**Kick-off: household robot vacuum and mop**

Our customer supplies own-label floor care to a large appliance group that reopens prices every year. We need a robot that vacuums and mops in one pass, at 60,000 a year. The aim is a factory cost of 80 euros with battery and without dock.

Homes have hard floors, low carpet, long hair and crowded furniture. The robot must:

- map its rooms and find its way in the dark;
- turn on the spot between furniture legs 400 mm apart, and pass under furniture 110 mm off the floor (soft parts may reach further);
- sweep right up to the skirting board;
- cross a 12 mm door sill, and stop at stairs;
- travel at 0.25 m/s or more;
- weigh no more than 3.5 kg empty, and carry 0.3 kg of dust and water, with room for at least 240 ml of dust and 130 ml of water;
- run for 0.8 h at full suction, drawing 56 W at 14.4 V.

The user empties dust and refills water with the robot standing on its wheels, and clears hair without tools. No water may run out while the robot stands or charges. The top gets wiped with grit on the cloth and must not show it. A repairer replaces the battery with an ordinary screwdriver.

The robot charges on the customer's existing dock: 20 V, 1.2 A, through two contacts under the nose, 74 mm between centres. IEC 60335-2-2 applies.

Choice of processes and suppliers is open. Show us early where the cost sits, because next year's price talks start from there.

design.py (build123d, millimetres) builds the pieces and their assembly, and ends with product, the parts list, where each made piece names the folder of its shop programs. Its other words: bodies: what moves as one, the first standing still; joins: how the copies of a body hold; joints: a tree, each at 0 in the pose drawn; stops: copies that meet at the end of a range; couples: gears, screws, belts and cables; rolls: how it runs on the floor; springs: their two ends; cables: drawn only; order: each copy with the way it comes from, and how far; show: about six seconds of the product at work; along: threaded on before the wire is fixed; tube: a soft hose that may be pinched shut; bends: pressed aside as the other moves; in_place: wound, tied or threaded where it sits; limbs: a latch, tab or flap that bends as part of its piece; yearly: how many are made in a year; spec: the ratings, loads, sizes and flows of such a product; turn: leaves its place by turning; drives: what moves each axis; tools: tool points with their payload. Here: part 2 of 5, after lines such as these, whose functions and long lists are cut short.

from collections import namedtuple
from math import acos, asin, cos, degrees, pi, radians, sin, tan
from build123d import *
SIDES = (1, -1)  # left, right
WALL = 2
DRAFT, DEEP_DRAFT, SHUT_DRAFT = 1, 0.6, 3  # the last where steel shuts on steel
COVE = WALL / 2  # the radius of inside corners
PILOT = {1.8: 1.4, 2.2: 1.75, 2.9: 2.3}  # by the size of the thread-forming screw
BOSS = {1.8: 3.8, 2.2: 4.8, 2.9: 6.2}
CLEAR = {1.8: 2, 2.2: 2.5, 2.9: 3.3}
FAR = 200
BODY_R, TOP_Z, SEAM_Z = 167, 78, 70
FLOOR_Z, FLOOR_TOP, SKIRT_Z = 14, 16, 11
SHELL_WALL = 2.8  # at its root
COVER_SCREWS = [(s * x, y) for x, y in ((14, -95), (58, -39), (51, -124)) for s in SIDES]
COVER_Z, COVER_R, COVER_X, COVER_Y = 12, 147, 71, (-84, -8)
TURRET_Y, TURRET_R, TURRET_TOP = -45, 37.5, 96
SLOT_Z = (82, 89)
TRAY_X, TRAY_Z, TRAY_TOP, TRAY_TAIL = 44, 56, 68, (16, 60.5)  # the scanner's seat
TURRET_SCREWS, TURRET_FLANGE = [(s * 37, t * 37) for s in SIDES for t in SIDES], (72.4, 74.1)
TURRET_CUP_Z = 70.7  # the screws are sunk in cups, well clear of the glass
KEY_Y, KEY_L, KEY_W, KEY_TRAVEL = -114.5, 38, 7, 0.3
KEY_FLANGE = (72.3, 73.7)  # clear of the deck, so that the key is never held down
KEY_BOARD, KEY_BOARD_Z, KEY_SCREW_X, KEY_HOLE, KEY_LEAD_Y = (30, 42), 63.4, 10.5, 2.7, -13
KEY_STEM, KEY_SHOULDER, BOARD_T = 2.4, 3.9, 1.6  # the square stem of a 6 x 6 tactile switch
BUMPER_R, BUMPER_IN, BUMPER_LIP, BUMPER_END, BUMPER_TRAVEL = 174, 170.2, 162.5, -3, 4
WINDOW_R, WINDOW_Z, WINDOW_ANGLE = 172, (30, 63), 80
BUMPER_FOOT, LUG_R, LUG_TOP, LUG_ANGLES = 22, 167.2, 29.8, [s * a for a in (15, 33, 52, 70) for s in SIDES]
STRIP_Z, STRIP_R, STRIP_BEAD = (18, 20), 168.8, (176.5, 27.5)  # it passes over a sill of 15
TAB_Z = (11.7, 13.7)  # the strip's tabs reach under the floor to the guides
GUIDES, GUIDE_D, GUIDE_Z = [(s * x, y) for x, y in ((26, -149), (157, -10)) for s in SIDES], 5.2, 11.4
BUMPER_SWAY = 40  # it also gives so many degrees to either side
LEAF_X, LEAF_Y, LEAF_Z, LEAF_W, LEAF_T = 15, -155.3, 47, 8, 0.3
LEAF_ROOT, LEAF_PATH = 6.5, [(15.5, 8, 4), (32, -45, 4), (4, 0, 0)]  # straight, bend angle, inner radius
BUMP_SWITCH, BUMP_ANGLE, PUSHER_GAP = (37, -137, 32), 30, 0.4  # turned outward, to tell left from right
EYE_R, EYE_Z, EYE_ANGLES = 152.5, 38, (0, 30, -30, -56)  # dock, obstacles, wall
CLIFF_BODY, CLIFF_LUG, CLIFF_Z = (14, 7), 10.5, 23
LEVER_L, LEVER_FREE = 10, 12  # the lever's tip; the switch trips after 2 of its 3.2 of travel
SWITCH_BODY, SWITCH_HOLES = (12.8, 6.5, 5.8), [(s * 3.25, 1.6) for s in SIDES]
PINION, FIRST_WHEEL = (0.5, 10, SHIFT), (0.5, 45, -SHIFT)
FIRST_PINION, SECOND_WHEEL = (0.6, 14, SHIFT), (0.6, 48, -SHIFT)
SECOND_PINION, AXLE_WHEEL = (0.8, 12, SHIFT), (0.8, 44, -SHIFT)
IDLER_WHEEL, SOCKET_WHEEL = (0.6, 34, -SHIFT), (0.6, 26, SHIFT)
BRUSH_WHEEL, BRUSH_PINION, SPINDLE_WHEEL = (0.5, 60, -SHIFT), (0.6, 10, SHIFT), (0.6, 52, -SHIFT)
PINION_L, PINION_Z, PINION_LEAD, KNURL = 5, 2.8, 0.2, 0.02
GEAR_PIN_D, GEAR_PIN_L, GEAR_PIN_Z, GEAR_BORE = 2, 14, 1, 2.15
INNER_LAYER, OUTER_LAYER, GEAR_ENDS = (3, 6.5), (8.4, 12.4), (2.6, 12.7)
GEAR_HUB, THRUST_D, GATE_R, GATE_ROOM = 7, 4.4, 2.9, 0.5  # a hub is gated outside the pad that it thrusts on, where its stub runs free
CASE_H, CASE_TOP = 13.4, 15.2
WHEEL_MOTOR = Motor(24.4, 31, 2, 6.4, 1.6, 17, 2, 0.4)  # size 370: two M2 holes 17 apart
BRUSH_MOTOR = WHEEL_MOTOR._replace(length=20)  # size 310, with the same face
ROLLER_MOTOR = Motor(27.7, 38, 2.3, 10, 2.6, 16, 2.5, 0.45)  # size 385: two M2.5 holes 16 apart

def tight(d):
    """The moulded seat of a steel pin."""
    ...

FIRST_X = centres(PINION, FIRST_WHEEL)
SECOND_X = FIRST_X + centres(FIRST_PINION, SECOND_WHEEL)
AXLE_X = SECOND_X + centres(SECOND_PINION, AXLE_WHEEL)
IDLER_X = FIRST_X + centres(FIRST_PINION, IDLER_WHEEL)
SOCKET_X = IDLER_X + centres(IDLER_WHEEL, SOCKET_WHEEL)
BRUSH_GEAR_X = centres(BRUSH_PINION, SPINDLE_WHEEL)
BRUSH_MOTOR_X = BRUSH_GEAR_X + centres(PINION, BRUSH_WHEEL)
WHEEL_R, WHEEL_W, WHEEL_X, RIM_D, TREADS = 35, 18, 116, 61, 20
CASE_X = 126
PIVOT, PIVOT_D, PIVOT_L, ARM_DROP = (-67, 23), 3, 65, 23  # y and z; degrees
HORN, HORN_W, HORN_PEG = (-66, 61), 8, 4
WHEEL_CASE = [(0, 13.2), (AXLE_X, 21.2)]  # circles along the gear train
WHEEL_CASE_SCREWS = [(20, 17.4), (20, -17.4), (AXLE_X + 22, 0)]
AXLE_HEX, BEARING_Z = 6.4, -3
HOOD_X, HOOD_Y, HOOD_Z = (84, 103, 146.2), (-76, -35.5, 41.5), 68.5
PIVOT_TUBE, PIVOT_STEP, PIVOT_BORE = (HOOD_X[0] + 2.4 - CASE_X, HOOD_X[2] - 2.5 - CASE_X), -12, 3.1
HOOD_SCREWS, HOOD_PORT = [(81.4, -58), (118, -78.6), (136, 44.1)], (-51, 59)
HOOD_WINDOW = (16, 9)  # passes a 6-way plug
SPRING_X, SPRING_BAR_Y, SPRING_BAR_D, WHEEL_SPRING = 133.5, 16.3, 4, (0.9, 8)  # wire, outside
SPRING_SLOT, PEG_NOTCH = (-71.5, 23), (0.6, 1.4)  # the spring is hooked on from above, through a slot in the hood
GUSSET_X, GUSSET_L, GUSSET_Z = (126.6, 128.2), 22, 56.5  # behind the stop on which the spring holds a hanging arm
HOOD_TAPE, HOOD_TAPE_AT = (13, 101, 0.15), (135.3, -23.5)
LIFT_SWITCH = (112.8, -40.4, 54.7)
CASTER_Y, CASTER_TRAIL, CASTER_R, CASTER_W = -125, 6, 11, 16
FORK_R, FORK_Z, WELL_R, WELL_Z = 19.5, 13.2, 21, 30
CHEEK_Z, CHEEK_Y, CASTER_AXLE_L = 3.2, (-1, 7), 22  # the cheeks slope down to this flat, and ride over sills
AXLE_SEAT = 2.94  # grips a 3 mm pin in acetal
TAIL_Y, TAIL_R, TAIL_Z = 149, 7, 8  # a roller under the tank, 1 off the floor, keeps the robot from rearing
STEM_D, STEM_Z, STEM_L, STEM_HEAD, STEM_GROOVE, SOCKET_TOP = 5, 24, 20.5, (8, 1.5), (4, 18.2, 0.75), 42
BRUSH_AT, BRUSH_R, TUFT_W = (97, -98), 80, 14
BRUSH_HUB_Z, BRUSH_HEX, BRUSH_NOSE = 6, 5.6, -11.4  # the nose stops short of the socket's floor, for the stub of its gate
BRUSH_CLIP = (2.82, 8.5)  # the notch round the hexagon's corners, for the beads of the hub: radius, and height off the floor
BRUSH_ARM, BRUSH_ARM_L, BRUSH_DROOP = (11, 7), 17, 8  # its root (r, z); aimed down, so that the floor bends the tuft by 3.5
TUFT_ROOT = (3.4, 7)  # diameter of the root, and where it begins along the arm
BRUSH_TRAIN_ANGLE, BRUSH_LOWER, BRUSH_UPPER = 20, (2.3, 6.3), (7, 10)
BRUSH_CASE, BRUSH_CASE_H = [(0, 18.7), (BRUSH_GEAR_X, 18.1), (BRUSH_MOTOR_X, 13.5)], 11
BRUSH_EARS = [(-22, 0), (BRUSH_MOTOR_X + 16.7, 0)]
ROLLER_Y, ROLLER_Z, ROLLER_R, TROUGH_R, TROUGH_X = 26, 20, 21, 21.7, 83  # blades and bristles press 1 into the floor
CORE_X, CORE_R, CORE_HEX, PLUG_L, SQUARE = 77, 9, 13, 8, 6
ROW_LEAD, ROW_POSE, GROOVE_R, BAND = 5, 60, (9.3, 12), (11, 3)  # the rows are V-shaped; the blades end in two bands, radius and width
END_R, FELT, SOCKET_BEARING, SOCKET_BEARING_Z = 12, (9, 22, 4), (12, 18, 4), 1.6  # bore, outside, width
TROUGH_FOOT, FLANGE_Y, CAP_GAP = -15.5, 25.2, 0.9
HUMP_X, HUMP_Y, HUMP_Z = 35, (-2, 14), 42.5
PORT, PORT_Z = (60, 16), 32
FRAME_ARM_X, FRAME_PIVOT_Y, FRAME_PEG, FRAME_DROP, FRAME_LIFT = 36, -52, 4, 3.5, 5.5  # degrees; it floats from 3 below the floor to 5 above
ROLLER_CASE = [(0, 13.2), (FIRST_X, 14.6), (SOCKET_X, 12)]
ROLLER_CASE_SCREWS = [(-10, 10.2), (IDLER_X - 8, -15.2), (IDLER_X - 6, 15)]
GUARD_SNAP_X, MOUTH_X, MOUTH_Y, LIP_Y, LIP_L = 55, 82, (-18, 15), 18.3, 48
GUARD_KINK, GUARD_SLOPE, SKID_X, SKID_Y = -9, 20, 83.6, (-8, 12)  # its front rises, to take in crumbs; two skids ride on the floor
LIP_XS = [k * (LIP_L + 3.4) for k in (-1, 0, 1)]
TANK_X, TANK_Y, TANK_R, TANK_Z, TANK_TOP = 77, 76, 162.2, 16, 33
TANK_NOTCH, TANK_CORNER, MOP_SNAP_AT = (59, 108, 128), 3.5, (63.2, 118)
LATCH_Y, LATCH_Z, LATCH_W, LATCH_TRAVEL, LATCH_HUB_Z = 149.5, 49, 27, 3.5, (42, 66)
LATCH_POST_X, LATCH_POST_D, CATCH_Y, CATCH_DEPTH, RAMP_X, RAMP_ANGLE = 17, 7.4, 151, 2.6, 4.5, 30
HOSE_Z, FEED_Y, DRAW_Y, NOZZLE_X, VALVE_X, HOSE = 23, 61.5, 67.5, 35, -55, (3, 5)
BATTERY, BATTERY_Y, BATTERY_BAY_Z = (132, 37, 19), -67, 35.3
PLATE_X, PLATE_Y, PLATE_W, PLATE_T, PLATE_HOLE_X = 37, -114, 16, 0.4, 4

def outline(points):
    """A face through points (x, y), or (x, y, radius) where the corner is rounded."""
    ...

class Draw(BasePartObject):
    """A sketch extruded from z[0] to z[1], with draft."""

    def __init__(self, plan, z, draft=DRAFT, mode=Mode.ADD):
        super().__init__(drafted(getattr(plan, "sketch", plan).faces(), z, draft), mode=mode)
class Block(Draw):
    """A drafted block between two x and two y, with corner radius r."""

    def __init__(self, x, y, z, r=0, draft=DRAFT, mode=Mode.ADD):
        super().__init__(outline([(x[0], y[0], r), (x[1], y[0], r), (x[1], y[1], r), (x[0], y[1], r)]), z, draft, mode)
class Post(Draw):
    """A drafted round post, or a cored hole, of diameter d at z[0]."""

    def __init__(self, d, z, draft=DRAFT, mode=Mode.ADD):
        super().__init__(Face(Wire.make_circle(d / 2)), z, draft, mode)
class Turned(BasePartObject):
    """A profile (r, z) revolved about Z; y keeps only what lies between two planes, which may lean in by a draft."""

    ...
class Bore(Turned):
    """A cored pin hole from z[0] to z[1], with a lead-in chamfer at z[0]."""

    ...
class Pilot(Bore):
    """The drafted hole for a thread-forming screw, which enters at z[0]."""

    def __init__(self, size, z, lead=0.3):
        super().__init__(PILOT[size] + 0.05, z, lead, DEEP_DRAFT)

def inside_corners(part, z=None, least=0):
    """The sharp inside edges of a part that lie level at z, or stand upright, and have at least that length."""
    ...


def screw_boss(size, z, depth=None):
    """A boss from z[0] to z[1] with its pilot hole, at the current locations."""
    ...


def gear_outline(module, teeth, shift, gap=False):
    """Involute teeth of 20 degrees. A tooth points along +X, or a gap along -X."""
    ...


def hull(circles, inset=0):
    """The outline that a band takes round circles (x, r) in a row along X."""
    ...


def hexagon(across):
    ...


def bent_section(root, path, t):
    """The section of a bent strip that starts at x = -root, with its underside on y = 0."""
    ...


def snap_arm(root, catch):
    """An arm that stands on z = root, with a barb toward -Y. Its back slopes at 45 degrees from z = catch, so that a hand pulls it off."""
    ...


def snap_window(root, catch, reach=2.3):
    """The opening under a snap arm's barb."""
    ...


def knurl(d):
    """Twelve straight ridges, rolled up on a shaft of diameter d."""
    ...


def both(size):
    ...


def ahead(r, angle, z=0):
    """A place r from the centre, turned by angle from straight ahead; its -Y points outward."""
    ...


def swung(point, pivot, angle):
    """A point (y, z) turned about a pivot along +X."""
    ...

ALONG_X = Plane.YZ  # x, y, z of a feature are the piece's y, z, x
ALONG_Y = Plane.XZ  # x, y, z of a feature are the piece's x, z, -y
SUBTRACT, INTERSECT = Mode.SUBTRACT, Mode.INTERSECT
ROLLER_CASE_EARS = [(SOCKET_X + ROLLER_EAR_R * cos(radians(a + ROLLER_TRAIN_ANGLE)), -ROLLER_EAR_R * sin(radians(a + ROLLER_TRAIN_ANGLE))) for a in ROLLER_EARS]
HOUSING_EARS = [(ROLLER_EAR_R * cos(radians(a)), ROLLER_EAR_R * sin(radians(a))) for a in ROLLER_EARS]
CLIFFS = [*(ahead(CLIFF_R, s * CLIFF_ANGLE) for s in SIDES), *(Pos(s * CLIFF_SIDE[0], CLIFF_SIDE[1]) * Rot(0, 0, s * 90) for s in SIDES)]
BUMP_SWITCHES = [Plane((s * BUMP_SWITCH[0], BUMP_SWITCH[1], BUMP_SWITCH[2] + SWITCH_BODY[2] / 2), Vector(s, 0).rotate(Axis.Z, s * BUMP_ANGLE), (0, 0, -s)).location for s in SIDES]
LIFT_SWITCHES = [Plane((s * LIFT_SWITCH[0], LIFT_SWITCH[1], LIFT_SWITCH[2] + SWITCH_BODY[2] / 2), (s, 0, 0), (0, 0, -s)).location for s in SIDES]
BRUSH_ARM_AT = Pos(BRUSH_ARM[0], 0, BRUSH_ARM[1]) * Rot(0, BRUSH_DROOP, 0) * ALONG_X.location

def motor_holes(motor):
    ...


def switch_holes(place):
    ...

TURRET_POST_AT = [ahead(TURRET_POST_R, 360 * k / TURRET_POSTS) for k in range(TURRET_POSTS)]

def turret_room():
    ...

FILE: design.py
def make_turret_cover():
    with BuildPart() as cover:
        Block(both(TRAY_X - 0.4), both(TRAY_X - 0.4), TURRET_FLANGE, 6, draft=0)
        Block(both(8), (TURRET_R + 1.5, FAR), TURRET_FLANGE, 2, 0, SUBTRACT)
        Turned([(30, TURRET_FLANGE[1]), (TURRET_R, TURRET_FLANGE[1]), (TURRET_R - 0.2, SLOT_Z[0], 0.8), (30, SLOT_Z[0])])
        add(turret_room(), mode=SUBTRACT)
        fillet(inside_corners(cover.part, TURRET_FLANGE[1]) + inside_corners(cover.part, SLOT_Z[0] - 1.5), COVE)
        with Locations(*TURRET_POST_AT):
            Post(5, SLOT_Z)
            Post(4.6, (SLOT_Z[0] - 1.5, TURRET_FLANGE[0]), -DRAFT, SUBTRACT)  # a flat for the screw's head
            Bore(CLEAR[2.2] + 0.1, (SLOT_Z[1], SLOT_Z[0] - 1.5), 0, DEEP_DRAFT)
        with Locations(*TURRET_SCREWS):
            Post(7.8, (TURRET_FLANGE[0], TURRET_CUP_Z))
            Bore(4.8, TURRET_FLANGE[::-1], lead=0)
            Bore(CLEAR[2.2], (TURRET_FLANGE[0], TURRET_CUP_Z), lead=0)
    return cover.part


def make_turret_cap():
    with BuildPart() as cap:
        Turned([(0, TURRET_TOP), (TURRET_R - 0.15, TURRET_TOP, 2), (TURRET_R, SLOT_Z[1]), (TURRET_R - 1.6, SLOT_Z[1]), (TURRET_R - 1.8, TURRET_TOP - 1.8, 0.6), (0, TURRET_TOP - 1.8)])
        with Locations(*TURRET_POST_AT):
            Block(both(1), (-3.6, -1), (TURRET_TOP - 1.5, SLOT_Z[1] + 1))
            screw_boss(2.2, (TURRET_TOP - 1.6, SLOT_Z[1]))
    return cap.part


def make_control_strip():
    with BuildPart() as key:
        for grow, z, draft, mode in ((4, KEY_FLANGE, 0, Mode.ADD), (0, (KEY_FLANGE[1], TOP_Z + 0.2), DRAFT, Mode.ADD), (-2.6, (KEY_FLANGE[0], TOP_Z - 1.1), DRAFT, SUBTRACT)):
            with BuildSketch() as pill:
                SlotOverall(KEY_L + grow, KEY_W + grow, rotation=90)
            Draw(pill, z, draft, mode)
        fillet(key.faces().sort_by(Axis.Z)[-1].edges(), 0.4)
        fillet(inside_corners(key.part, KEY_FLANGE[1]) + inside_corners(key.part, TOP_Z - 1.1), 0.65)
        seat = KEY_BOARD_Z + BOARD_T + KEY_SHOULDER
        Block(both(2.4), both(2.4), (TOP_Z - 1, seat), draft=DEEP_DRAFT)  # socket for the switch's stem
        Block(both(KEY_STEM / 2), both(KEY_STEM / 2), (seat, TOP_Z - 1.1), draft=DEEP_DRAFT, mode=SUBTRACT)
    return key.part


def make_bottom_cover():
    with BuildPart() as cover:
        with BuildSketch() as plan:
            Circle(COVER_R)
            with Locations((0, COVER_Y[0])):
                Rectangle(2 * FAR, 2 * FAR, align=(Align.CENTER, Align.MIN), mode=SUBTRACT)
            with Locations((0, COVER_Y[1])):
                RectangleRounded(2 * COVER_X, 100, 6, align=(Align.CENTER, Align.MAX))
            with Locations((0, CASTER_Y)):
                Circle(WELL_R + 0.5, mode=SUBTRACT)
            with Locations((0, -146)):
                Rectangle(2 * PLATE_X + PLATE_W + 2, 20, mode=SUBTRACT)
            with Locations(*[(s * PLATE_X, PLATE_Y + 5) for s in SIDES]):
                RectangleRounded(PLATE_W + 2, 40, 1.5, align=(Align.CENTER, Align.MAX), mode=SUBTRACT)
            with Locations(*CLIFFS[:2]):
                RectangleRounded(CLIFF_BODY[0] + 2, CLIFF_BODY[1] + 3, 1.5, mode=SUBTRACT)
            with Locations(*[(s * BRUSH_AT[0], BRUSH_AT[1]) for s in SIDES]):
                Circle(5.8, mode=SUBTRACT)
        Draw(plan, (COVER_Z, FLOOR_Z), 0)
        with Locations(*COVER_SCREWS):
            Post(8.6, (COVER_Z, COVER_Z - 2), 5)
            Bore(6.2, (COVER_Z - 2, COVER_Z), lead=0)
            Bore(CLEAR[2.9], (COVER_Z, FLOOR_Z), lead=0)
        with Locations((0, BATTERY_Y)), GridLocations(20, 0, 5, 1):
            Block(both(0.7), both(BATTERY[1] / 2), (COVER_Z, COVER_Z - 1))
    return cover.part


# ---------------------------------------------------------------- bumper
BUMPER_INSIDE = [(BUMPER_LIP, TOP_Z - 1.5), (BUMPER_LIP + 0.2, TOP_Z - 3.6), (BUMPER_IN, TOP_Z - 4.2, 7), (BUMPER_IN, BUMPER_FOOT)]
LUGS = [ahead(LUG_R, a) for a in LUG_ANGLES]
WINDOW_END = -BUMPER_R * cos(radians(WINDOW_ANGLE))


def bumper_openings():
    """The apertures of the eyes, and the rounded ends of the shoulder."""
    with BuildPart() as openings:
        for a in EYE_ANGLES:
            x, y = WINDOW_R * sin(radians(a)), WINDOW_R * cos(radians(a))
            half = 9 * cos(radians(a)) + 1
            with Locations(ALONG_Y):
                Block((x - half, x + half), (EYE_Z - 5.5, EYE_Z + 5), (y - 18, y + 14), 2)
        with BuildSketch() as corner:
            with Locations((BUMPER_END - 8, TOP_Z - 9.4)):
                Rectangle(10, 10, align=Align.MIN)
                Circle(8, mode=SUBTRACT)
        with Locations(ALONG_X):
            Draw(corner, both(FAR), 0)
    return openings.part


def pusher(s, switch):
    """A tongue whose end lies square before the lever of a bump switch."""
    tip = (switch * Pos(LEVER_L, LEVER_FREE + PUSHER_GAP)).position
    with BuildPart() as tongue:
        with Locations(ALONG_Y), Locations((tip.X, tip.Z)):
            Block((-s * 5.2, s * 2.2), both(1.2), (BUMPER_IN, -tip.Y - 4), draft=DEEP_DRAFT)
        split(bisect_by=Plane(tip, z_dir=Vector(0, -1).rotate(Axis.Z, s * BUMP_ANGLE)))
    return tongue.part


def make_bumper():
    with BuildPart() as bumper:
        Turned([*BUMPER_INSIDE, (WINDOW_R, BUMPER_FOOT + 0.04), (WINDOW_R, WINDOW_Z[1]), (BUMPER_R, WINDOW_Z[1] + 0.2), (BUMPER_R, TOP_Z - 2.5, 11)], y=(-FAR, BUMPER_END))
        Turned([(WINDOW_R - 1, WINDOW_Z[0] + 0.1), (BUMPER_R, WINDOW_Z[0] + 0.3), (BUMPER_R, WINDOW_Z[1] + 1), (WINDOW_R - 1, WINDOW_Z[1] + 1)], y=(WINDOW_END, BUMPER_END))
        add(bumper_openings(), mode=SUBTRACT)
        with BuildPart(mode=Mode.PRIVATE) as lugs:
            with Locations(ALONG_Y):
                for a in LUG_ANGLES:
                    x, y = LUG_R * sin(radians(a)), LUG_R * cos(radians(a))
                    Block((x - 2.4, x + 2.4), (BUMPER_FOOT, LUG_TOP), ((WINDOW_R ** 2 - (abs(x) - 2.4) ** 2) ** 0.5, y - 2.4), draft=DEEP_DRAFT)
            add([pusher(s, switch) for s, switch in zip(SIDES, BUMP_SWITCHES)])
            Post(2 * WINDOW_R - 1, (0, TOP_Z), 0, INTERSECT)
        add(lugs.part)
        with Locations(*LUGS):
            Pilot(2.2, (BUMPER_FOOT, LUG_TOP - 1.4), lead=0)
    return bumper.part


def make_bumper_window():
    with BuildPart() as window:
        Turned([(WINDOW_R + 0.05, WINDOW_Z[0] + 0.2), (BUMPER_R, WINDOW_Z[0] + 0.25), (BUMPER_R, WINDOW_Z[1] - 0.2), (WINDOW_R + 0.05, WINDOW_Z[1] - 0.1)], y=(-FAR, WINDOW_END - 0.3))
    return window.part


def guide_slot():
    """A fan-shaped slot, whose point centres the bumper on its post."""
    half = BUMPER_SWAY / 2
    edge = [Vector(0, -BUMPER_TRAVEL).rotate(Axis.Z, BUMPER_SWAY), Vector(BUMPER_TRAVEL * tan(radians(half)), -BUMPER_TRAVEL)]
    with BuildSketch() as slot:
        add(outline([(0, 0), *[(p.X, p.Y) for p in edge], *[(-p.X, p.Y) for p in edge[::-1]]]))
        offset(amount=GUIDE_D / 2)
    return slot.sketch


def tab_section(root, knee, end, wide):
    """A cranked tab: from its root in the strip, down to the knee, and level to its end."""
    (low, high), (under, over) = TAB_Z, STRIP_Z
    return [(end, low), (knee, low), (root, under + 0.1), (root, over - 0.1), (root - wide, over - 0.1), (knee - 1.4, high), (end, high)]


TABS = [  # the plane of the section, the section, and its span
    *[(Rot(0, 0, 180) * ALONG_X.location, tab_section(169.5, 161.1, 143.5, 2.6), (x - 7.2, x + 7.2)) for x, y in GUIDES[:2]],
    *[(Rot(0, 0, -90 * s) * ALONG_X.location, tab_section(171.8, 168.4, 149, 4.1), (-s * y - 5.5 * s, -s * y + 9 * s)) for s, (x, y) in zip(SIDES, GUIDES[2:])]]


def make_bumper_strip():
    low, high = STRIP_Z
    with BuildPart() as strip:
        Turned([(STRIP_R, low), (STRIP_BEAD[0] - 1.3, low, 3), STRIP_BEAD, (STRIP_BEAD[0] - 0.1, WINDOW_Z[0], 1.2), (BUMPER_R, WINDOW_Z[0]),
                (BUMPER_R - 1, high, 0.8), (STRIP_R, high)], y=(-FAR, BUMPER_END))
        for place, section, span in TABS:
            with Locations(place):
                Draw(outline(section), span, 0)
        slot = guide_slot()
        with Locations(*GUIDES):
            Draw(slot, TAB_Z, 0, SUBTRACT)
        with Locations(*LUGS):  # sunk screws
            Post(7.4, (low, BUMPER_FOOT))
            Post(4.8, (low, BUMPER_FOOT - WALL), mode=SUBTRACT)
            Bore(CLEAR[2.2], (low, BUMPER_FOOT), lead=0)
    return strip.part


def make_bumper_spring():
    with BuildPart() as leaf:
        with Locations(ALONG_Y):
            Draw(bent_section(LEAF_ROOT, LEAF_PATH, LEAF_T), both(LEAF_W / 2), 0)
        Bore(CLEAR[2.2], (0, LEAF_T), lead=0)
    return leaf.part


# ---------------------------------------------------------------- gear cases and gears
def case_room(circles):
    with BuildPart() as room:
        Draw(hull(circles, WALL), (WALL, CASE_H), -DRAFT)
        fillet(room.faces().sort_by(Axis.Z)[0].edges(), COVE)
    return room.part


def case_tub(circles, screws, motor):
    """Walls, screw bosses and motor face of a gear case."""
    Draw(hull(circles), (0, CASE_H))
    with Locations(*screws):
        screw_boss(2.2, (0, CASE_H), CASE_H - WALL)
    add(case_room(circles), mode=SUBTRACT)
    with Locations(*motor_holes(motor)):  # flats for the screws' heads
        Post(2 * motor.screw + 0.4, (WALL, CASE_H), -DRAFT, SUBTRACT)
    motor_face(motor, (0, WALL))


def motor_face(motor, z):
    Bore(motor.boss + 0.2, z)
    with Locations(*motor_holes(motor)):
        Bore(motor.screw + 0.3, z, lead=0)


def pin_seats(*places):
    """Blind seats; the blind holes of the cover carry the pins' other ends and shut them in."""
    with Locations(*[(x, 0) for x in places]):
        Post(THRUST_D, (WALL, GEAR_ENDS[0] - 0.1), 0)
        Bore(tight(GEAR_PIN_D), (GEAR_ENDS[0] - 0.1, GEAR_PIN_Z), 0.2)


def gate_groove(z):
    """In a lid's underside, round the thrust pad: room for the stub of the gear's gate."""
    Turned([(THRUST_D / 2, z), (GEAR_HUB / 2 + 0.5, z), (GEAR_HUB / 2 + 0.4, z + GATE_ROOM), (THRUST_D / 2 + 0.1, z + GATE_ROOM)], mode=SUBTRACT)


def case_lid(circles, screws, pins):
    """A cover that laps into its case."""
    with BuildSketch() as plan:
        add(hull(circles, 0.2))
        with Locations(*screws):
            Circle(BOSS[2.2] / 2 + 0.2)
    Draw(plan, (CASE_H, CASE_TOP), 0)
    Draw(hull(circles, WALL - 0.1), (CASE_H, GEAR_ENDS[1] + 0.2), 0)
    with Locations(*screws):
        Bore(CLEAR[2.2], (CASE_TOP, CASE_H), lead=0)
    with Locations(*[(x, 0) for x in pins]):
        Post(4.4, (CASE_TOP, GEAR_PIN_Z + GEAR_PIN_L + 1.3))
        Bore(GEAR_PIN_D + 0.1, (GEAR_ENDS[1] + 0.2, GEAR_PIN_Z + GEAR_PIN_L + 0.1))
    with Locations((pins[-1], 0)):
        gate_groove(GEAR_ENDS[1] + 0.2)


def on_arm(point):
    return point[0] + AXLE_X, point[1] - WHEEL_R

def make_left_wheel_case():
    with BuildPart() as case:
        with BuildSketch() as horn:
            SlotCenterPoint(Vector(on_arm(HORN)) * 0.5 + Vector(on_arm(PIVOT)) * 0.1, on_arm(HORN), HORN_W)
        Draw(horn, (0, 3), 0)
        with Locations(on_arm(HORN)):
            Post(HORN_PEG + 0.2, (3, PIVOT_TUBE[1] - 1), DEEP_DRAFT)  # for the spring
            with Locations((-HORN_PEG / 2, 0, SPRING_X - CASE_X - PEG_NOTCH[1] / 2)):  # a notch for its hook
                Block((-1, PEG_NOTCH[0]), both(HORN_PEG), (0, PEG_NOTCH[1]), draft=0, mode=SUBTRACT)
            Post(HORN_PEG, (0, -8))  # trips the lift switch
        with Locations(on_arm(PIVOT)):
            Post(7.6, (0, PIVOT_TUBE[0]), 0.55)
            Post(7.6, (0, PIVOT_TUBE[1]))
        with BuildSketch() as web:
            SlotCenterPoint(Vector(on_arm(PIVOT)) * 0.8, on_arm(PIVOT), 5.5)
        Draw(web, (0, CASE_H - 0.5))
        case_tub(WHEEL_CASE, WHEEL_CASE_SCREWS, WHEEL_MOTOR)
        with Locations(on_arm(PIVOT)):
            Bore(PIVOT_BORE, (PIVOT_TUBE[1], PIVOT_STEP), 0.5)
            Post(4.6, (PIVOT_TUBE[0], PIVOT_STEP), DEEP_DRAFT, SUBTRACT)
        pin_seats(FIRST_X, SECOND_X)
        with Locations((AXLE_X, 0)):
            Turned([(0, WALL), (11.4, WALL), (11.4, 0), (10.2, 0, COVE), (10.1, BEARING_Z - 1.5), (0, BEARING_Z - 1.5)])
            Bore(15.92, (WALL, BEARING_Z), 0.4)  # seat of a 688 bearing
            Bore(14, (BEARING_Z, BEARING_Z - 1.5), lead=0)
    return case.part


def make_right_wheel_case():
    with BuildPart() as case:
        add(mirror(make_left_wheel_case(), Plane.XZ, mode=Mode.PRIVATE))
    return case.part


def make_wheel_case_cover():
    with BuildPart() as cover:
        case_lid(WHEEL_CASE, WHEEL_CASE_SCREWS, (FIRST_X, SECOND_X))
        with Locations((AXLE_X, 0)):
            Bore(6.15, (GEAR_ENDS[1] + 0.2, CASE_TOP))
    return cover.part


def make_pinion():
    with BuildPart() as pinion:
        Draw(gear_outline(*PINION), (0, PINION_L), 0)
        Bore(WHEEL_MOTOR.shaft, (0, PINION_L), PINION_LEAD)
    return pinion.part


def make_roller_pinion():
    with BuildPart() as pinion:
        add(make_pinion())
        Bore(ROLLER_MOTOR.shaft, (0, PINION_L), PINION_LEAD)
    return pinion.part


def make_first_gear():
    with BuildPart() as gear:
        Draw(gear_outline(*FIRST_WHEEL, gap=True), INNER_LAYER, 0)
        Draw(gear_outline(*FIRST_PINION), (INNER_LAYER[1], GEAR_ENDS[1] - 0.2), 0)
        Post(18, (INNER_LAYER[0], INNER_LAYER[0] + 1.5), 5, SUBTRACT)
        Post(5, GEAR_ENDS, 0)
        Post(GEAR_HUB, (GEAR_ENDS[0], INNER_LAYER[0] + 1.5), 0)
        Bore(GEAR_BORE, GEAR_ENDS)
    return gear.part


def make_second_gear():
    with BuildPart() as gear:
        Draw(gear_outline(*SECOND_WHEEL, gap=True), OUTER_LAYER, 0)
        Draw(gear_outline(*SECOND_PINION), (GEAR_ENDS[0] + 0.2, OUTER_LAYER[0]), 0)
        Post(23, (OUTER_LAYER[1], OUTER_LAYER[1] - 2), 5, SUBTRACT)
        Post(5.5, GEAR_ENDS, 0)
        Post(GEAR_HUB, (GEAR_ENDS[1], OUTER_LAYER[1] - 2), 0)
        Bore(GEAR_BORE, GEAR_ENDS)
    return gear.part


def make_axle_gear():
    low, high = INNER_LAYER[0], OUTER_LAYER[0] - 0.5
    with BuildPart() as gear:
        Draw(gear_outline(*AXLE_WHEEL, gap=True), (low, high), 0)
        Post(28.5, (low, low + 1.4), 5, SUBTRACT)
        Post(28.5, (high, high - 1.4), 5, SUBTRACT)
        Turned([(0, BEARING_Z + 0.1), (3.7, BEARING_Z + 0.1), (4, BEARING_Z + 0.4), (4, WALL), (5, WALL), (5.1, low + 1.5), (4.4, high - 1.5), (4.2, GEAR_ENDS[1]),
                (3, GEAR_ENDS[1]), (3, CASE_TOP - 0.5), (2.7, CASE_TOP - 0.2), (0, CASE_TOP - 0.2)])
        Draw(hexagon(AXLE_HEX), (BEARING_Z + 0.1, -12.8), DEEP_DRAFT)
        Pilot(2.9, (-12.8, -1))
        Post(3.6, (CASE_TOP - 0.2, 0.5), DRAFT, SUBTRACT)
    return gear.part


def make_wheel_hub():
    """Z points to the gear case."""
    half, rim = WHEEL_W / 2, RIM_D / 2
    nose = CASE_X - WHEEL_X + BEARING_Z
    with BuildPart() as hub:
        Turned([(rim, -half), (rim + 0.4, 0), (rim, half), (rim - 1.6, half), (rim - 1.8, 1, COVE), (5.6, 1, COVE), (5.2, nose), (0, nose), (0, -5),
                (5.5, -5), (5.6, -1, COVE), (rim - 1.8, -1, COVE), (rim - 1.6, -half)])
        with PolarLocations(0, 8):
            Block((5, rim - 1), both(0.7), (-1, -4.5))
        Draw(hexagon(AXLE_HEX + 0.15), (nose, -3), DEEP_DRAFT, SUBTRACT)
        Bore(CLEAR[2.9], (-5, -3), lead=0)
    return hub.part


def make_tyre():
    half, rim = WHEEL_W / 2, RIM_D / 2
    with BuildPart() as tyre:
        Turned([(rim, -half), (WHEEL_R - 0.2, -half, 1), (WHEEL_R, 0), (WHEEL_R - 0.2, half, 1), (rim, half), (rim + 0.4, 0)])
        for s in SIDES:
            with PolarLocations(WHEEL_R, TREADS, start_angle=s * 90 / TREADS):
                Block((-2.2, 2), both(2.2), (s * half, s * 0.8), draft=2, mode=SUBTRACT)
    return tyre.part


def hood_body(inset=0):
    (x0, x1, x2), (y0, y1, y2), r = HOOD_X, HOOD_Y, 7 - inset
    plan = outline([(x0 + inset, y0 + inset, r), (x2 - inset, y0 + inset, r), (x2 - inset, y2 - inset, r), (x1 + inset, y2 - inset, r), (x1 + inset, y1 - inset, 1 + inset), (x0 + inset, y1 - inset, r)])
    with BuildPart() as body:
        with Locations(ALONG_X), Locations((0, WHEEL_R)):
            Post(2 * (WHEEL_R + 3.6 - inset), (x1, CASE_X + 5), 0)
        Block((x1 + 0.7 + inset, CASE_X + 2.6 - inset), both(WHEEL_R), (HOOD_Z - 4, TOP_Z), mode=INTERSECT)
        if inset:
            fillet(body.edges().filter_by(GeomType.ELLIPSE).filter_by(lambda edge: (edge @ 0.5).Z > HOOD_Z), COVE)
        Draw(plan, (FLOOR_TOP, HOOD_Z - inset), DEEP_DRAFT)
        if inset:
            fillet(body.faces().filter_by(Plane.XY).sort_by(Axis.Z)[-1].outer_wire().edges(), COVE)
    return body.part


def hood_slot():
    half = WHEEL_SPRING[1] / 2 + 0.1
    with BuildPart() as slot:
        Block((SPRING_X - half, SPRING_X + half), SPRING_SLOT, (HORN[1], HOOD_Z), 1, -DRAFT)
    return slot.part


def stop_gusset(y, roof):
    """It begins at y, inside the arm's lower stop, and runs out into the roof beside the tyre."""
    with BuildPart() as gusset:
        Block(GUSSET_X, (y, y + GUSSET_L), (roof, GUSSET_Z))
        with Locations(ALONG_X):
            Draw(outline([(y, roof), (y, GUSSET_Z), (y + WALL, GUSSET_Z), (y + GUSSET_L, roof)]), GUSSET_X, 0, INTERSECT)
    return gusset.part


def make_left_hood():
    roof, stop_y = HOOD_Z - WALL, swung(HORN, PIVOT, -ARM_DROP)[0] + HORN_W / 2
    with BuildPart() as hood:
        add(hood_body())
        for x in ((HOOD_X[0] - 1.6, HOOD_X[0] + 1), (HOOD_X[2] - 1, HOOD_X[2] + 1.6)):
            Block(x, (PIVOT[0] - 3.5, PIVOT[0] + 3.5), (FLOOR_TOP, PIVOT[1] + 4))
        with Locations(*HOOD_SCREWS):
            Post(BOSS[2.9] + 0.4, (FLOOR_TOP, FLOOR_TOP + 10))
            Pilot(2.9, (FLOOR_TOP, FLOOR_TOP + 8.5))
        add(hood_body(WALL), mode=SUBTRACT)
        # the spring's bar between two hangers, the arm's two stops, and the seat of the lift switch
        with Locations((SPRING_X, SPRING_BAR_Y)), GridLocations(WHEEL_SPRING[1] + 2.2, 0, 2, 1):
            Block(both(1.1), both(3.5), (roof, HORN[1] - 3))
        add(hood_slot(), mode=SUBTRACT)
        with Locations(ALONG_X), Locations((SPRING_BAR_Y, HORN[1])):
            Post(SPRING_BAR_D, (SPRING_X - 5, SPRING_X + 5), 0)
        Block((SPRING_X + 4.8, HOOD_X[2] - 1.5), both(1.3), (roof, WHEEL_R + WHEEL_CASE[1][1] - 0.2))
        Block((CASE_X - 1.5, CASE_X + 3), (stop_y, stop_y + 3), (roof, HORN[1] - 5))
        add(stop_gusset(stop_y + 1, roof))
        with Locations(*switch_holes(LIFT_SWITCHES[0])):
            screw_boss(1.8, (roof, LIFT_SWITCH[2] + SWITCH_BODY[2]))
        with Locations(ALONG_X):
            with Locations(PIVOT):
                Bore(tight(PIVOT_D), (HOOD_X[2] + 1.6, HOOD_X[0] - 2), 0.5)
            with Locations(HOOD_PORT):
                Block(both(HOOD_WINDOW[0] / 2), both(HOOD_WINDOW[1] / 2), (HOOD_X[0], HOOD_X[0] + 3), 2, mode=SUBTRACT)
    return hood.part


def make_right_hood():
    with BuildPart() as hood:
        add(mirror(make_left_hood(), Plane.YZ, mode=Mode.PRIVATE))
    return hood.part


def make_hood_tape():
    """It keeps dust from the slot."""
    wide, long, thick = HOOD_TAPE
    with BuildPart() as tape:
        Block(both(wide / 2), both(long / 2), (0, thick), 2, draft=0)
    return tape.part


def coil(wire, outer, length):
    with BuildPart() as spring:
        Post(outer, (0, length), 0)
        Bore(outer - 2 * wire, (0, length), lead=0)
    return spring.part


WHEEL_SPRING_Y = HORN[0] + HORN_PEG / 2 + 0.1
WHEEL_SPRING_L = SPRING_BAR_Y - SPRING_BAR_D / 2 - WHEEL_SPRING_Y
WHEEL_SPRING_SPAN = SPRING_BAR_Y + SPRING_BAR_D / 2 - (HORN[0] - HORN_PEG / 2 + PEG_NOTCH[0])  # inside its hooks


def make_wheel_spring():
    return coil(*WHEEL_SPRING, WHEEL_SPRING_L)


# ---------------------------------------------------------------- caster and tail roller
def make_caster_fork():
    with BuildPart() as fork:
        Turned([(0, STEM_Z), (FORK_R - 1.8, STEM_Z), (FORK_R - 1.6, FORK_Z), (FORK_R, FORK_Z), (FORK_R - 0.3, STEM_Z + WALL, 3), (5.1, STEM_Z + WALL, COVE), (5, WELL_Z), (0, WELL_Z)])
        with BuildSketch() as cheeks:
            with GridLocations(CASTER_W + 3, 0, 2, 1):
                Rectangle(2.4, 2 * FORK_R)
            Circle(FORK_R - 0.8, mode=INTERSECT)
        Draw(cheeks, (STEM_Z + 0.5, CHEEK_Z), DEEP_DRAFT)
        fillet(inside_corners(fork.part, STEM_Z), COVE)
        with Locations(ALONG_X):
            for s, y in zip((-1, 1), CHEEK_Y):
                Draw(outline([(y, CHEEK_Z), (s * 15, FORK_Z - 0.3), (s * FORK_R, FORK_Z - 0.3), (s * FORK_R, CHEEK_Z)]), both(FORK_R), 0, SUBTRACT)
        Bore(STEM_D - 0.08, (STEM_Z, WELL_Z), 0.5)
        with Locations(ALONG_X), Locations((CASTER_TRAIL, CASTER_R)):
            Bore(AXLE_SEAT, both(FORK_R), lead=0)
    return fork.part


def barrel(r, crown, rim):
    """A crowned roller, cored from both ends."""
    half = CASTER_W / 2
    with BuildPart() as roller:
        side = [(r - crown, half), (r - rim, half), (r - rim - 0.1, 1), (3.2, 1), (3, half), (1.6, half)]
        with BuildSketch(Plane.XZ):
            with BuildLine():
                Polyline(*side, *[(x, -z) for x, z in side[::-1]])
                ThreePointArc(side[0], (r, 0), (r - crown, -half))
            make_face()
        revolve(axis=Axis.Z)
    return roller.part


def make_caster_roller():
    return barrel(CASTER_R, 2, 3)


def make_tail_roller():
    return barrel(TAIL_R, 0.8, 2)


def make_caster_axle():
    with BuildPart() as axle:
        add(dowel(3, CASTER_AXLE_L))
        Draw(knurl(3 - KNURL), (CASTER_AXLE_L - 2.5, CASTER_AXLE_L - 0.3), 0)
    return axle.part


def make_caster_stem():
    (head_d, head_h), (groove_d, groove_z, groove_w), r = STEM_HEAD, STEM_GROOVE, STEM_D / 2
    with BuildPart() as stem:
        Turned([(0, -head_h), (head_d / 2, -head_h, 0.5), (head_d / 2, 0, 0.3), (r, 0, 0.2), (r, groove_z), (groove_d / 2, groove_z), (groove_d / 2, groove_z + groove_w),
                (r, groove_z + groove_w), (r, STEM_L - 0.5), (r - 0.4, STEM_L), (0, STEM_L)])
    return stem.part


# ---------------------------------------------------------------- side brushes
def brush_case_plan():
    with BuildSketch() as plan:
        add(hull(BRUSH_CASE))
        for x, y in BRUSH_EARS:
            SlotCenterPoint((x + (3 if x < 0 else -3), y), (x, y), 6.4)
        with Locations(*BRUSH_EARS):
            Circle(CLEAR[2.2] / 2, mode=SUBTRACT)
    return plan.sketch


def brush_case_room():
    with BuildPart() as room:
        Draw(hull(BRUSH_CASE, 1.7), (BRUSH_CASE_H, 1.8))
        fillet(room.faces().sort_by(Axis.Z)[0].edges(), 0.9)
    return room.part


def make_brush_case():
    with BuildPart() as case:
        Draw(brush_case_plan(), (BRUSH_CASE_H, BRUSH_CASE_H - WALL), 0)
        Draw(hull(BRUSH_CASE), (BRUSH_CASE_H - WALL, 0))
        add(brush_case_room(), mode=SUBTRACT)
        Post(10.3, (2.1, -5))
        Bore(7.25, (-5, 2.1), 0, 0.55)
        Bore(7.12, (2.1, 1.7))
        with Locations((BRUSH_GEAR_X, 0)):
            Post(4.4, (1.8, 2.1), 0)
            Bore(tight(GEAR_PIN_D), (2.1, 0), 0.2)
    return case.part


def make_brush_case_lid():
    top = BRUSH_CASE_H + WALL
    with BuildPart() as lid:
        Draw(brush_case_plan(), (BRUSH_CASE_H, top), 0)
        with BuildSketch() as lap:
            add(hull(BRUSH_CASE, 1.8))
            add(hull(BRUSH_CASE, 2.8), mode=SUBTRACT)
        Draw(lap, (BRUSH_CASE_H, BRUSH_CASE_H - 0.6), 0)
        Bore(4.15, (BRUSH_CASE_H, top))
        with Locations((BRUSH_GEAR_X, 0)):
            Post(4.4, (top, GEAR_PIN_L + 1.3))
            Bore(GEAR_PIN_D + 0.1, (BRUSH_CASE_H, GEAR_PIN_L + 0.1))
            gate_groove(BRUSH_CASE_H)
        with Locations((BRUSH_MOTOR_X, 0)):
            motor_face(BRUSH_MOTOR, (top, BRUSH_CASE_H))
    return lid.part


def make_brush_gear():
    with BuildPart() as gear:
        Draw(gear_outline(*BRUSH_WHEEL, gap=True), BRUSH_UPPER, 0)
        Draw(gear_outline(*BRUSH_PINION), (BRUSH_LOWER[0], BRUSH_UPPER[0]), 0)
        Post(25, (BRUSH_UPPER[1], BRUSH_UPPER[1] - 1.3), 5, SUBTRACT)
        Post(GEAR_HUB, (BRUSH_UPPER[0], BRUSH_CASE_H - 0.2), 0)
        Bore(GEAR_BORE, (BRUSH_CASE_H - 0.2, BRUSH_LOWER[0]))
    return gear.part


def clip_ring(floor=0, play=0):
    """The notch of the spindle, measured from floor; with play, the beads of the hub that lie in it."""
    r, z = BRUSH_CLIP[0] + play, BRUSH_CLIP[1] - floor
    return [(r, z - 0.4), (r + 0.8, z - 1.2), (r + 0.8, z + 1.2), (r, z + 0.4)]


def make_brush_spindle():
    with BuildPart() as spindle:
        Draw(gear_outline(*SPINDLE_WHEEL, gap=True), BRUSH_LOWER, 0)
        Post(25.5, (BRUSH_LOWER[1], BRUSH_LOWER[1] - WALL), 5, SUBTRACT)
        Turned([(0, -5.7), (3.5, -5.7), (3.5, 4.5), (2.8, 4.5), (2.7, BRUSH_CASE_H - 0.2), (2, BRUSH_CASE_H - 0.2), (2, BRUSH_CASE_H + 1.6), (1.7, BRUSH_CASE_H + 1.9), (0, BRUSH_CASE_H + 1.9)])
        Draw(hexagon(BRUSH_HEX), (-5.7, BRUSH_NOSE), DEEP_DRAFT)
        Turned(clip_ring(FLOOR_TOP), mode=SUBTRACT)
        Post(2, (BRUSH_NOSE, -2.5), DEEP_DRAFT, SUBTRACT)
        Post(2, (BRUSH_CASE_H + 1.9, -1), DEEP_DRAFT, SUBTRACT)
    return spindle.part


def make_brush_hub():
    z = BRUSH_HUB_Z
    with BuildPart() as hub:
        Turned([(0, z - 3.6), (11.5, z - 3.4, 2), (13, z), (12.6, z + 3.6), (10.6, z + 3.6), (10.4, z), (5.2, z), (5, z + 4.3), (0, z + 4.3)])
        for a in (0, 180):
            with Locations(Rot(0, 0, a) * BRUSH_ARM_AT):
                Turned([(0, 0), (2.2, 0), (2.2, 3), (3, 6), (2.9, BRUSH_ARM_L), (TUFT_ROOT[0] / 2, BRUSH_ARM_L), (TUFT_ROOT[0] / 2, TUFT_ROOT[1]), (0, TUFT_ROOT[1])])
        Draw(hexagon(BRUSH_HEX + 0.1), (z + 4.3, z - 2), DEEP_DRAFT, SUBTRACT)
        Turned(clip_ring(play=0.06))
    return hub.part


def make_tuft():
    """Straight when free; drawn as the floor bends it."""
    with BuildPart() as tuft:
        with BuildSketch(Plane(BRUSH_ARM_AT).offset(BRUSH_ARM_L)):
            Ellipse(1.65, 1.5)
        for x, z, wide, high in ((42, 2.8, 3.4, 1.4), (62, 1.2, 5.3, 1.1), (BRUSH_R, 0.8, TUFT_W / 2, 0.8)):
            with BuildSketch(ALONG_X.offset(x)), Locations((0, z)):
                Ellipse(wide, high)
        loft(ruled=True)
        with Locations(BRUSH_ARM_AT):
            Post(TUFT_ROOT[0], (TUFT_ROOT[1], BRUSH_ARM_L), 0)
    return tuft.part


# ---------------------------------------------------------------- main roller
def trough(grow=0):
    """The room of the roller and the hump over it; grown by the wall, its outside."""
    r, left = TROUGH_R + grow, -TROUGH_X - 2 * grow
    with BuildPart() as body:
        with Locations(ALONG_X):
            Post(2 * r, both(TROUGH_X + 10), 0)
        Block((left, TROUGH_X + grow), both(r + 5), (0, r + 1), mode=INTERSECT)
        Block((left, TROUGH_X + grow), both(r), (0, TROUGH_FOOT), draft=DRAFT if grow else -DRAFT)
        if not grow:
            fillet(body.edges().filter_by(GeomType.ELLIPSE), COVE)
        Block(both(HUMP_X - WALL + grow), (HUMP_Y[0] + WALL - grow, HUMP_Y[1] - WALL + grow), (12, HUMP_Z - WALL + grow), 1.6 + grow)
        if grow:  # the hump's root
            fillet(body.edges().filter_by(Axis.X).sort_by_distance((0, HUMP_Y[0], r))[0], COVE)
        else:  # its roof
            fillet(body.faces().sort_by(Axis.Z)[-1].edges(), COVE)
        split(bisect_by=ALONG_X.offset(-TROUGH_X - WALL))
    return body.part


def make_roller_housing():
    end = TROUGH_X + WALL
    with BuildPart() as housing:
        add(trough(WALL))
        split(bisect_by=Plane((0, GUARD_KINK, TROUGH_FOOT), z_dir=Vector(0, 0, 1).rotate(Axis.X, -GUARD_SLOPE)))
        Block((-end, end), both(FLANGE_Y), both(1), draft=0)
        with Locations(ALONG_Y), Locations((0, PORT_Z)):
            Block(both(PORT[0] / 2 + 1.5), both(PORT[1] / 2 + 1.5), (-HUMP_Y[1] + 1, -HUMP_Y[1] - 5), 3)
        # pivot arms with their pegs
        for s in SIDES:
            Block((s * (FRAME_ARM_X - 3), s * (FRAME_ARM_X + 3)), (FRAME_PIVOT_Y - 1.5, -TROUGH_R - 1), both(1), draft=0)
            Block((s * (FRAME_ARM_X - 1), s * (FRAME_ARM_X + 1)), (FRAME_PIVOT_Y - 1.5, -TROUGH_R + 1), (1, 8))
            with Locations(ALONG_X), Locations((FRAME_PIVOT_Y, 0)):
                Post(FRAME_PEG, (s * (FRAME_ARM_X + 3), s * (FRAME_ARM_X - 9.5)), 0)
        for y, z in HOUSING_EARS:
            Block((-end - 1, -end + 9.5), (y - 2.3, y + 2.3), (14, z + 2.3))
        split(bisect_by=ALONG_X.offset(-end))
        add(trough(), mode=SUBTRACT)
        with Locations(ALONG_Y), Locations((0, PORT_Z)):
            Block(both(PORT[0] / 2), both(PORT[1] / 2), (-HUMP_Y[1] - 5, -HUMP_Y[1] + 3), 1.5, mode=SUBTRACT)
        with Locations(ALONG_X):
            Bore(16.2, (-end, -TROUGH_X + 1))
            with Locations(*HOUSING_EARS):
                Bore(PILOT[2.2], (-end, -end + 8))
            Draw(cap_outline(0.15), (TROUGH_X - 1, end + 1), 0, SUBTRACT)
    return housing.part


def cap_outline(play=0):
    """The foot of the end cap, and its slot in the housing."""
    with BuildSketch() as foot:
        Circle(6 + play)
        add(outline([(6 + play, 0), (-6 - play, 0), (-6.4 - play, TROUGH_FOOT - play), (6.4 + play, TROUGH_FOOT - play)]))
    return foot.sketch


def make_roller_case():
    with BuildPart() as case:
        with BuildSketch() as ears:
            add(outline([(IDLER_X, -5), *ROLLER_CASE_EARS[::-1], (SOCKET_X + 8, -5)]))
            with Locations(*ROLLER_CASE_EARS):
                Circle(3.4)
                Circle(CLEAR[2.2] / 2, mode=SUBTRACT)
        Draw(ears, (0, WALL), 0)
        case_tub(ROLLER_CASE, ROLLER_CASE_SCREWS, ROLLER_MOTOR)
        pin_seats(FIRST_X, IDLER_X)
        with Locations((SOCKET_X, 0)):
            (bore, outside, wide), seat = SOCKET_BEARING, SOCKET_BEARING_Z
            Turned([(0, -WALL), (7.7, -WALL), (8, -WALL + 0.3), (8, 0), (0, 0)])
            Post(outside + 3.4, (WALL, seat + wide))
            Bore(outside - 0.08, (seat + wide, seat), 0.4)  # seat of a 6701 bearing
            Bore(outside - 2.4, (seat, seat - 0.4), lead=0)
            Bore(bore + 0.6, (seat - 0.4, -WALL), lead=0)
    return case.part


def make_roller_case_cover():
    with BuildPart() as cover:
        case_lid(ROLLER_CASE, ROLLER_CASE_SCREWS, (FIRST_X, IDLER_X))
        with Locations((SOCKET_X, 0)):
            Bore(4.15, (GEAR_ENDS[1] + 0.2, CASE_TOP))
    return cover.part


def make_idler_gear():
    with BuildPart() as gear:
        Draw(gear_outline(*IDLER_WHEEL, gap=True), OUTER_LAYER, 0)
        Post(14.5, (OUTER_LAYER[1], OUTER_LAYER[1] - 2), 5, SUBTRACT)
        Post(4.6, GEAR_ENDS[::-1], DEEP_DRAFT)
        Post(GEAR_HUB, (GEAR_ENDS[1], OUTER_LAYER[1] - 2), 0)
        Bore(GEAR_BORE, GEAR_ENDS)
    return gear.part


def make_socket_gear():
    r, shoulder = SOCKET_BEARING[0] / 2, SOCKET_BEARING_Z + SOCKET_BEARING[2]
    with BuildPart() as gear:
        Draw(gear_outline(*SOCKET_WHEEL), OUTER_LAYER, 0)
        Turned([(0, -WALL), (r - 0.4, -WALL), (r - 0.1, -WALL + 0.3), (r - 0.04, SOCKET_BEARING_Z), (r, shoulder), (6.6, shoulder), (6.7, OUTER_LAYER[0]), (3.2, OUTER_LAYER[0]), (3.2, GEAR_ENDS[1]),
                (2, GEAR_ENDS[1]), (2, CASE_TOP - 0.5), (1.7, CASE_TOP - 0.2), (0, CASE_TOP - 0.2)])
        Block(both(SQUARE / 2 + 0.25), both(SQUARE / 2 + 0.25), (-WALL, OUTER_LAYER[1] - 1.8), 0.4, DEEP_DRAFT, SUBTRACT)
    return gear.part


def row_at(z):
    """How far a row leads, at z from the core's middle: its ends come first, and sweep toward the throat."""
    return ROW_LEAD * (2 * abs(z) / CORE_X - 1)


def row(half, short):
    """The plan of a V-shaped row, which ends so far short of the core's ends."""
    stations = (short - CORE_X, 0, CORE_X - short)
    return outline([*[(row_at(z) + half, z) for z in stations], *[(row_at(z) - half, z) for z in stations[::-1]]])


def rows(*angles):
    return Locations(*[Rot(0, 0, a) * ALONG_X.location for a in angles])


def make_roller_core():
    with BuildPart() as core:
        Post(2 * CORE_R, both(CORE_X), 0)
        with rows(0, 180):
            Draw(row(2.6, BAND[1] + 0.5), (4, GROOVE_R[1]))
            Draw(row(1, BAND[1] + 2), GROOVE_R, -DRAFT, SUBTRACT)
        for s in SIDES:
            with Locations(Rot(0, 0, 30)):
                Draw(hexagon(CORE_HEX), (s * CORE_X, s * (CORE_X - PLUG_L - 0.5)), 0, SUBTRACT)
            Post(CORE_HEX - 0.1, (s * (CORE_X - PLUG_L - 0.5), s * WALL / 2), 0.55, SUBTRACT)
    return core.part


def make_roller_blade():
    """Two blades, which the bands join; moulded on to the core."""
    with BuildPart() as blades:
        with rows(90, 270):
            Draw(row(1.1, BAND[1] - 1), (6, ROLLER_R), 1.5)
        Post(2 * ROLLER_R, both(CORE_X), 0, INTERSECT)
        for s in SIDES:
            Post(2 * BAND[0], (s * CORE_X, s * (CORE_X - BAND[1])), 0)
        Post(2 * CORE_R, both(CORE_X), 0, SUBTRACT)
    return blades.part


def make_bristle_strip():
    """Straight when free; drawn as it lies in its groove."""
    with BuildPart() as strip:
        with rows(0):
            Draw(row(0.95, BAND[1] + 2.1), GROOVE_R, 0)
            with Locations(*[(row_at(z), z) for z in range(-69, 70, 6)]):
                Post(1.7, (GROOVE_R[1], ROLLER_R), -5)
        Post(2 * ROLLER_R, both(CORE_X), 0, INTERSECT)
    return strip.part


def roller_end():
    """Flange and plug that both ends of the roller share; Z points out of the core."""
    Post(2 * END_R, (0, WALL), 0)
    with Locations(Rot(0, 0, 30)):
        Draw(hexagon(CORE_HEX + 0.08), (0, 1 - PLUG_L), 0)
        Draw(hexagon(CORE_HEX + 0.08), (1 - PLUG_L, -PLUG_L), 20)
    Post(CORE_HEX - 3, (-PLUG_L, 0), mode=SUBTRACT)


def make_roller_drive_end():
    wall = TROUGH_X - CORE_X
    with BuildPart() as end:
        roller_end()
        Post(FELT[0], (WALL, wall - 0.3), 0)
        Block(both(SQUARE / 2), both(SQUARE / 2), (WALL, wall + 4), 0.8)
        Post(4.6, (0, wall - 2), mode=SUBTRACT)
        Post(2.6, (wall - 2, wall + 2.5), mode=SUBTRACT)
    return end.part


def make_felt_washer():
    """It fills the gap at the driven end, and keeps hair from the bearing."""
    return ring(*FELT)


def make_roller_idle_end():
    with BuildPart() as end:
        roller_end()
        Post(5.1, (WALL, WALL + 1.3), 0)
        Post(6.4, (0, 1 - PLUG_L))
        Bore(AXLE_SEAT, (WALL + 1.3, -5.5), 0.2)
    return end.part


def make_roller_cap():
    """Hair shield and bearing seat; z = 0 is the housing's inner face."""
    with BuildPart() as cap:
        Draw(cap_outline(), (-CAP_GAP, WALL), 0)
        Turned([(0, -CAP_GAP), (14, -CAP_GAP), (13.9, -5), (12.7, -5), (12.5, -2.3), (5.3, -2.3), (5.2, -2.7), (0, -2.7)])
        Bore(6.94, (-2.7, 0.3))  # seat of a 683 bearing
        Bore(5.2, (0.3, 1), lead=0)
    return cap.part


def guard_top(y):
    return TROUGH_FOOT + max(0, GUARD_KINK - y) * tan(radians(GUARD_SLOPE))


def guard_snaps(feature):
    """Two behind, and two on the raised front."""
    return [Rot(0, 0, a) * Pos(s * GUARD_SNAP_X, FLANGE_Y + 0.1) * feature(guard_top(y), 1) for a, y in ((0, 0), (180, -TROUGH_R - 1)) for s in SIDES]


def guard_skids():
    (front, back), reach = SKID_Y, FLANGE_Y + 1
    with BuildPart() as skids:
        with GridLocations(2 * SKID_X, 0, 2, 1):
            Block(both(1.2), both(reach + 1), (guard_top(-reach), -ROLLER_Z))
        with Locations(ALONG_X):
            Draw(outline([*[(y, guard_top(y) - 1) for y in (reach, GUARD_KINK, -reach)], (-reach, guard_top(-reach) - WALL), (front, -ROLLER_Z, 10), (back, -ROLLER_Z, 10), (reach, TROUGH_FOOT - WALL)]), both(FAR), 0, INTERSECT)
    return skids.part


def make_roller_guard():
    end, reach = TROUGH_X + WALL, FLANGE_Y + 2.1
    side = [(y, guard_top(y)) for y in (reach + 1, GUARD_KINK, -reach - 1)]
    with BuildPart() as guard:
        with BuildSketch() as plan:
            RectangleRounded(2 * end + 3.6, 2 * reach, 2)
            with Locations((0, sum(MOUTH_Y) / 2)):
                RectangleRounded(2 * MOUTH_X, MOUTH_Y[1] - MOUTH_Y[0], 2, mode=SUBTRACT)
            with Locations(*[(x, LIP_Y) for x in LIP_XS]):
                Rectangle(LIP_L + 0.4, 1.3, mode=SUBTRACT)
            with Locations((0.1 - end, -TROUGH_R)):  # clear of the gear case
                Rectangle(10, 10, align=Align.MAX, mode=SUBTRACT)
        Draw(plan, (-ROLLER_Z, 0), 0)
        with Locations(ALONG_X):
            Draw(outline([*side, *[(y, z - WALL) for y, z in side[::-1]]]), both(FAR), 0, INTERSECT)
        add(guard_snaps(snap_window), mode=SUBTRACT)
        add([*guard_snaps(snap_arm), guard_skids()])
        for s in SIDES:  # kerbs, which locate it in the housing
            foot = guard_top(s * TROUGH_R)
            Block(both(TROUGH_X), (s * (TROUGH_R - 1.2), s * (TROUGH_R + 0.1)), (foot - 0.6, foot + 2.5), 0.55)
        Block((end + 0.2, end + 1.6), (GUARD_KINK, 15), (TROUGH_FOOT, TROUGH_FOOT + 2.5))
    return guard.part


LIP_SIDE = [(0.5, -4.5), (1.05, -2.1), (0.7, -2.1), (0.7, 0), (1.8, 0), (1.8, 1)]  # blade, barb, neck and head; the blade wipes the floor
LIP = [*LIP_SIDE, *[(-x, y) for x, y in LIP_SIDE[::-1]]]


def make_floor_lip():
    with BuildPart() as lip:
        extrude(outline(LIP), LIP_L)
    return lip.part


def bellows_body(rows):
    """Sections of the port grown by so much, at so far behind the hump."""
    with BuildPart() as body:
        for z, grow in rows:
            with BuildSketch(Plane.XY.offset(z)):
                RectangleRounded(PORT[0] + 2 * grow, PORT[1] + 2 * grow, 1.5 + grow)
        loft(ruled=True)
    return body.part


# Silicone of 30 Shore A: a collar, two deep folds, a good 0.5 thick, that let the frame float, the groove for the bay's wall, and a lip that the bin bends by 1.2
BELLOWS_OUTSIDE = [(1, 2.6), (5.2, 2.6), (6.9, 9), (7.7, 9), (9.6, 1.7), (9.8, 1.7), (11.7, 9), (12.5, 9), (14.2, 2.4), (14.5, 2.4), (14.7, 4.8), (15.9, 4.8), (16.1, 2.4),
                   (18.5, 2.4), (18.7, 4.8), (19.5, 4.8), (19.7, 1.9), (22.5, 4.7)]
BELLOWS_INSIDE = [(1, 1.3), (5.4, 1.3), (7.3, 8.4), (9.2, 1.1), (10.2, 1.1), (12.1, 8.4), (14.1, 0.8), (19.6, 0.8), (22.5, 3.8)]


def make_bellows():
    with BuildPart() as bellows:
        add(bellows_body(BELLOWS_OUTSIDE))
        add(bellows_body(BELLOWS_INSIDE), mode=SUBTRACT)
    return bellows.part


# ---------------------------------------------------------------- bin, tank and mop
def tank_plan(inset):
    (x, y0, y1), side, corner, nook = TANK_NOTCH, TANK_X - inset, TANK_CORNER - inset, 1.5 + inset
    with BuildSketch() as plan:
        half = [(side, TANK_Y + inset, corner), (side, y0 - inset, corner), (x - inset, y0 - inset, nook), (x - inset, y1 + inset, nook), (side, y1 + inset, corner), (side, FAR)]
        add(outline([*half, *[(-p[0], *p[1:]) for p in half[::-1]]]))
        Circle(TANK_R - inset, mode=INTERSECT)
        fillet(plan.vertices().sort_by(Axis.Y)[-2:], corner)
    return plan.sketch


def tank_band(outside, inside):
    """A band along the tank's wall, between two insets."""
    with BuildSketch() as band:
        add(tank_plan(outside))
        add(tank_plan(inside), mode=SUBTRACT)
    return band.sketch


def tail_cheeks():
    """They carry the tail roller's axle, and slope over sills."""
    low = TAIL_Z - 3.6
    with BuildPart() as cheeks, Locations((0, TAIL_Y)):
        with GridLocations(CASTER_W + 3, 0, 2, 1):
            Block(both(1.2), (-17, 13.5), (TANK_Z, low), draft=DEEP_DRAFT)
        with Locations(ALONG_X):
            Draw(outline([(-17, TANK_Z), (-3, low, 3), (3, low, 3), (13.5, TANK_Z)]), both(FAR), 0, INTERSECT)
            with Locations((0, TAIL_Z)):
                Bore(AXLE_SEAT, both(FAR), lead=0)
    return cheeks.part

def water_room():
    """Its baffles bear the lid under the posts of the latch. Its floor is rounded all round, but for the seat of the pick-up."""
    floor = TANK_Z + WALL
    with BuildPart() as room:
        Draw(tank_plan(WALL), (floor, TANK_TOP), -0.55)
        with GridLocations(2 * LATCH_POST_X, 0, 2, 1):
            Block(both(0.8), (TANK_Y + 15, LATCH_Y + 7), (floor, TANK_TOP), 0.6, DEEP_DRAFT, SUBTRACT)
        fillet(room.faces().sort_by(Axis.Z)[0].edges(), COVE)
        Block((VALVE_X - 7.3, VALVE_X + 7.3), (TANK_Y + WALL, TANK_Y + 2 * WALL), (floor, floor + WALL), draft=-0.55)
    return room.part


def tank_body():
    """The outside of the water room, with coves where it stands on the floor that ties it to the shell."""
    with BuildPart() as body:
        Post(2 * BODY_R, (TANK_Z, TANK_Z + WALL), 0)
        Draw(tank_plan(0), (TANK_Z, TANK_TOP), 0.55)
        fillet(inside_corners(body.part, TANK_Z + WALL), 0.9)
        Block(both(TANK_X - WALL), (TANK_NOTCH[1] - TANK_CORNER, FAR), (TANK_Z, TANK_TOP), mode=INTERSECT)
        Post(2 * BODY_R - SHELL_WALL, (TANK_Z, TANK_TOP), 0, INTERSECT)
        Draw(tank_plan(0), (TANK_Z, TANK_TOP), 0.55)
    return body.part
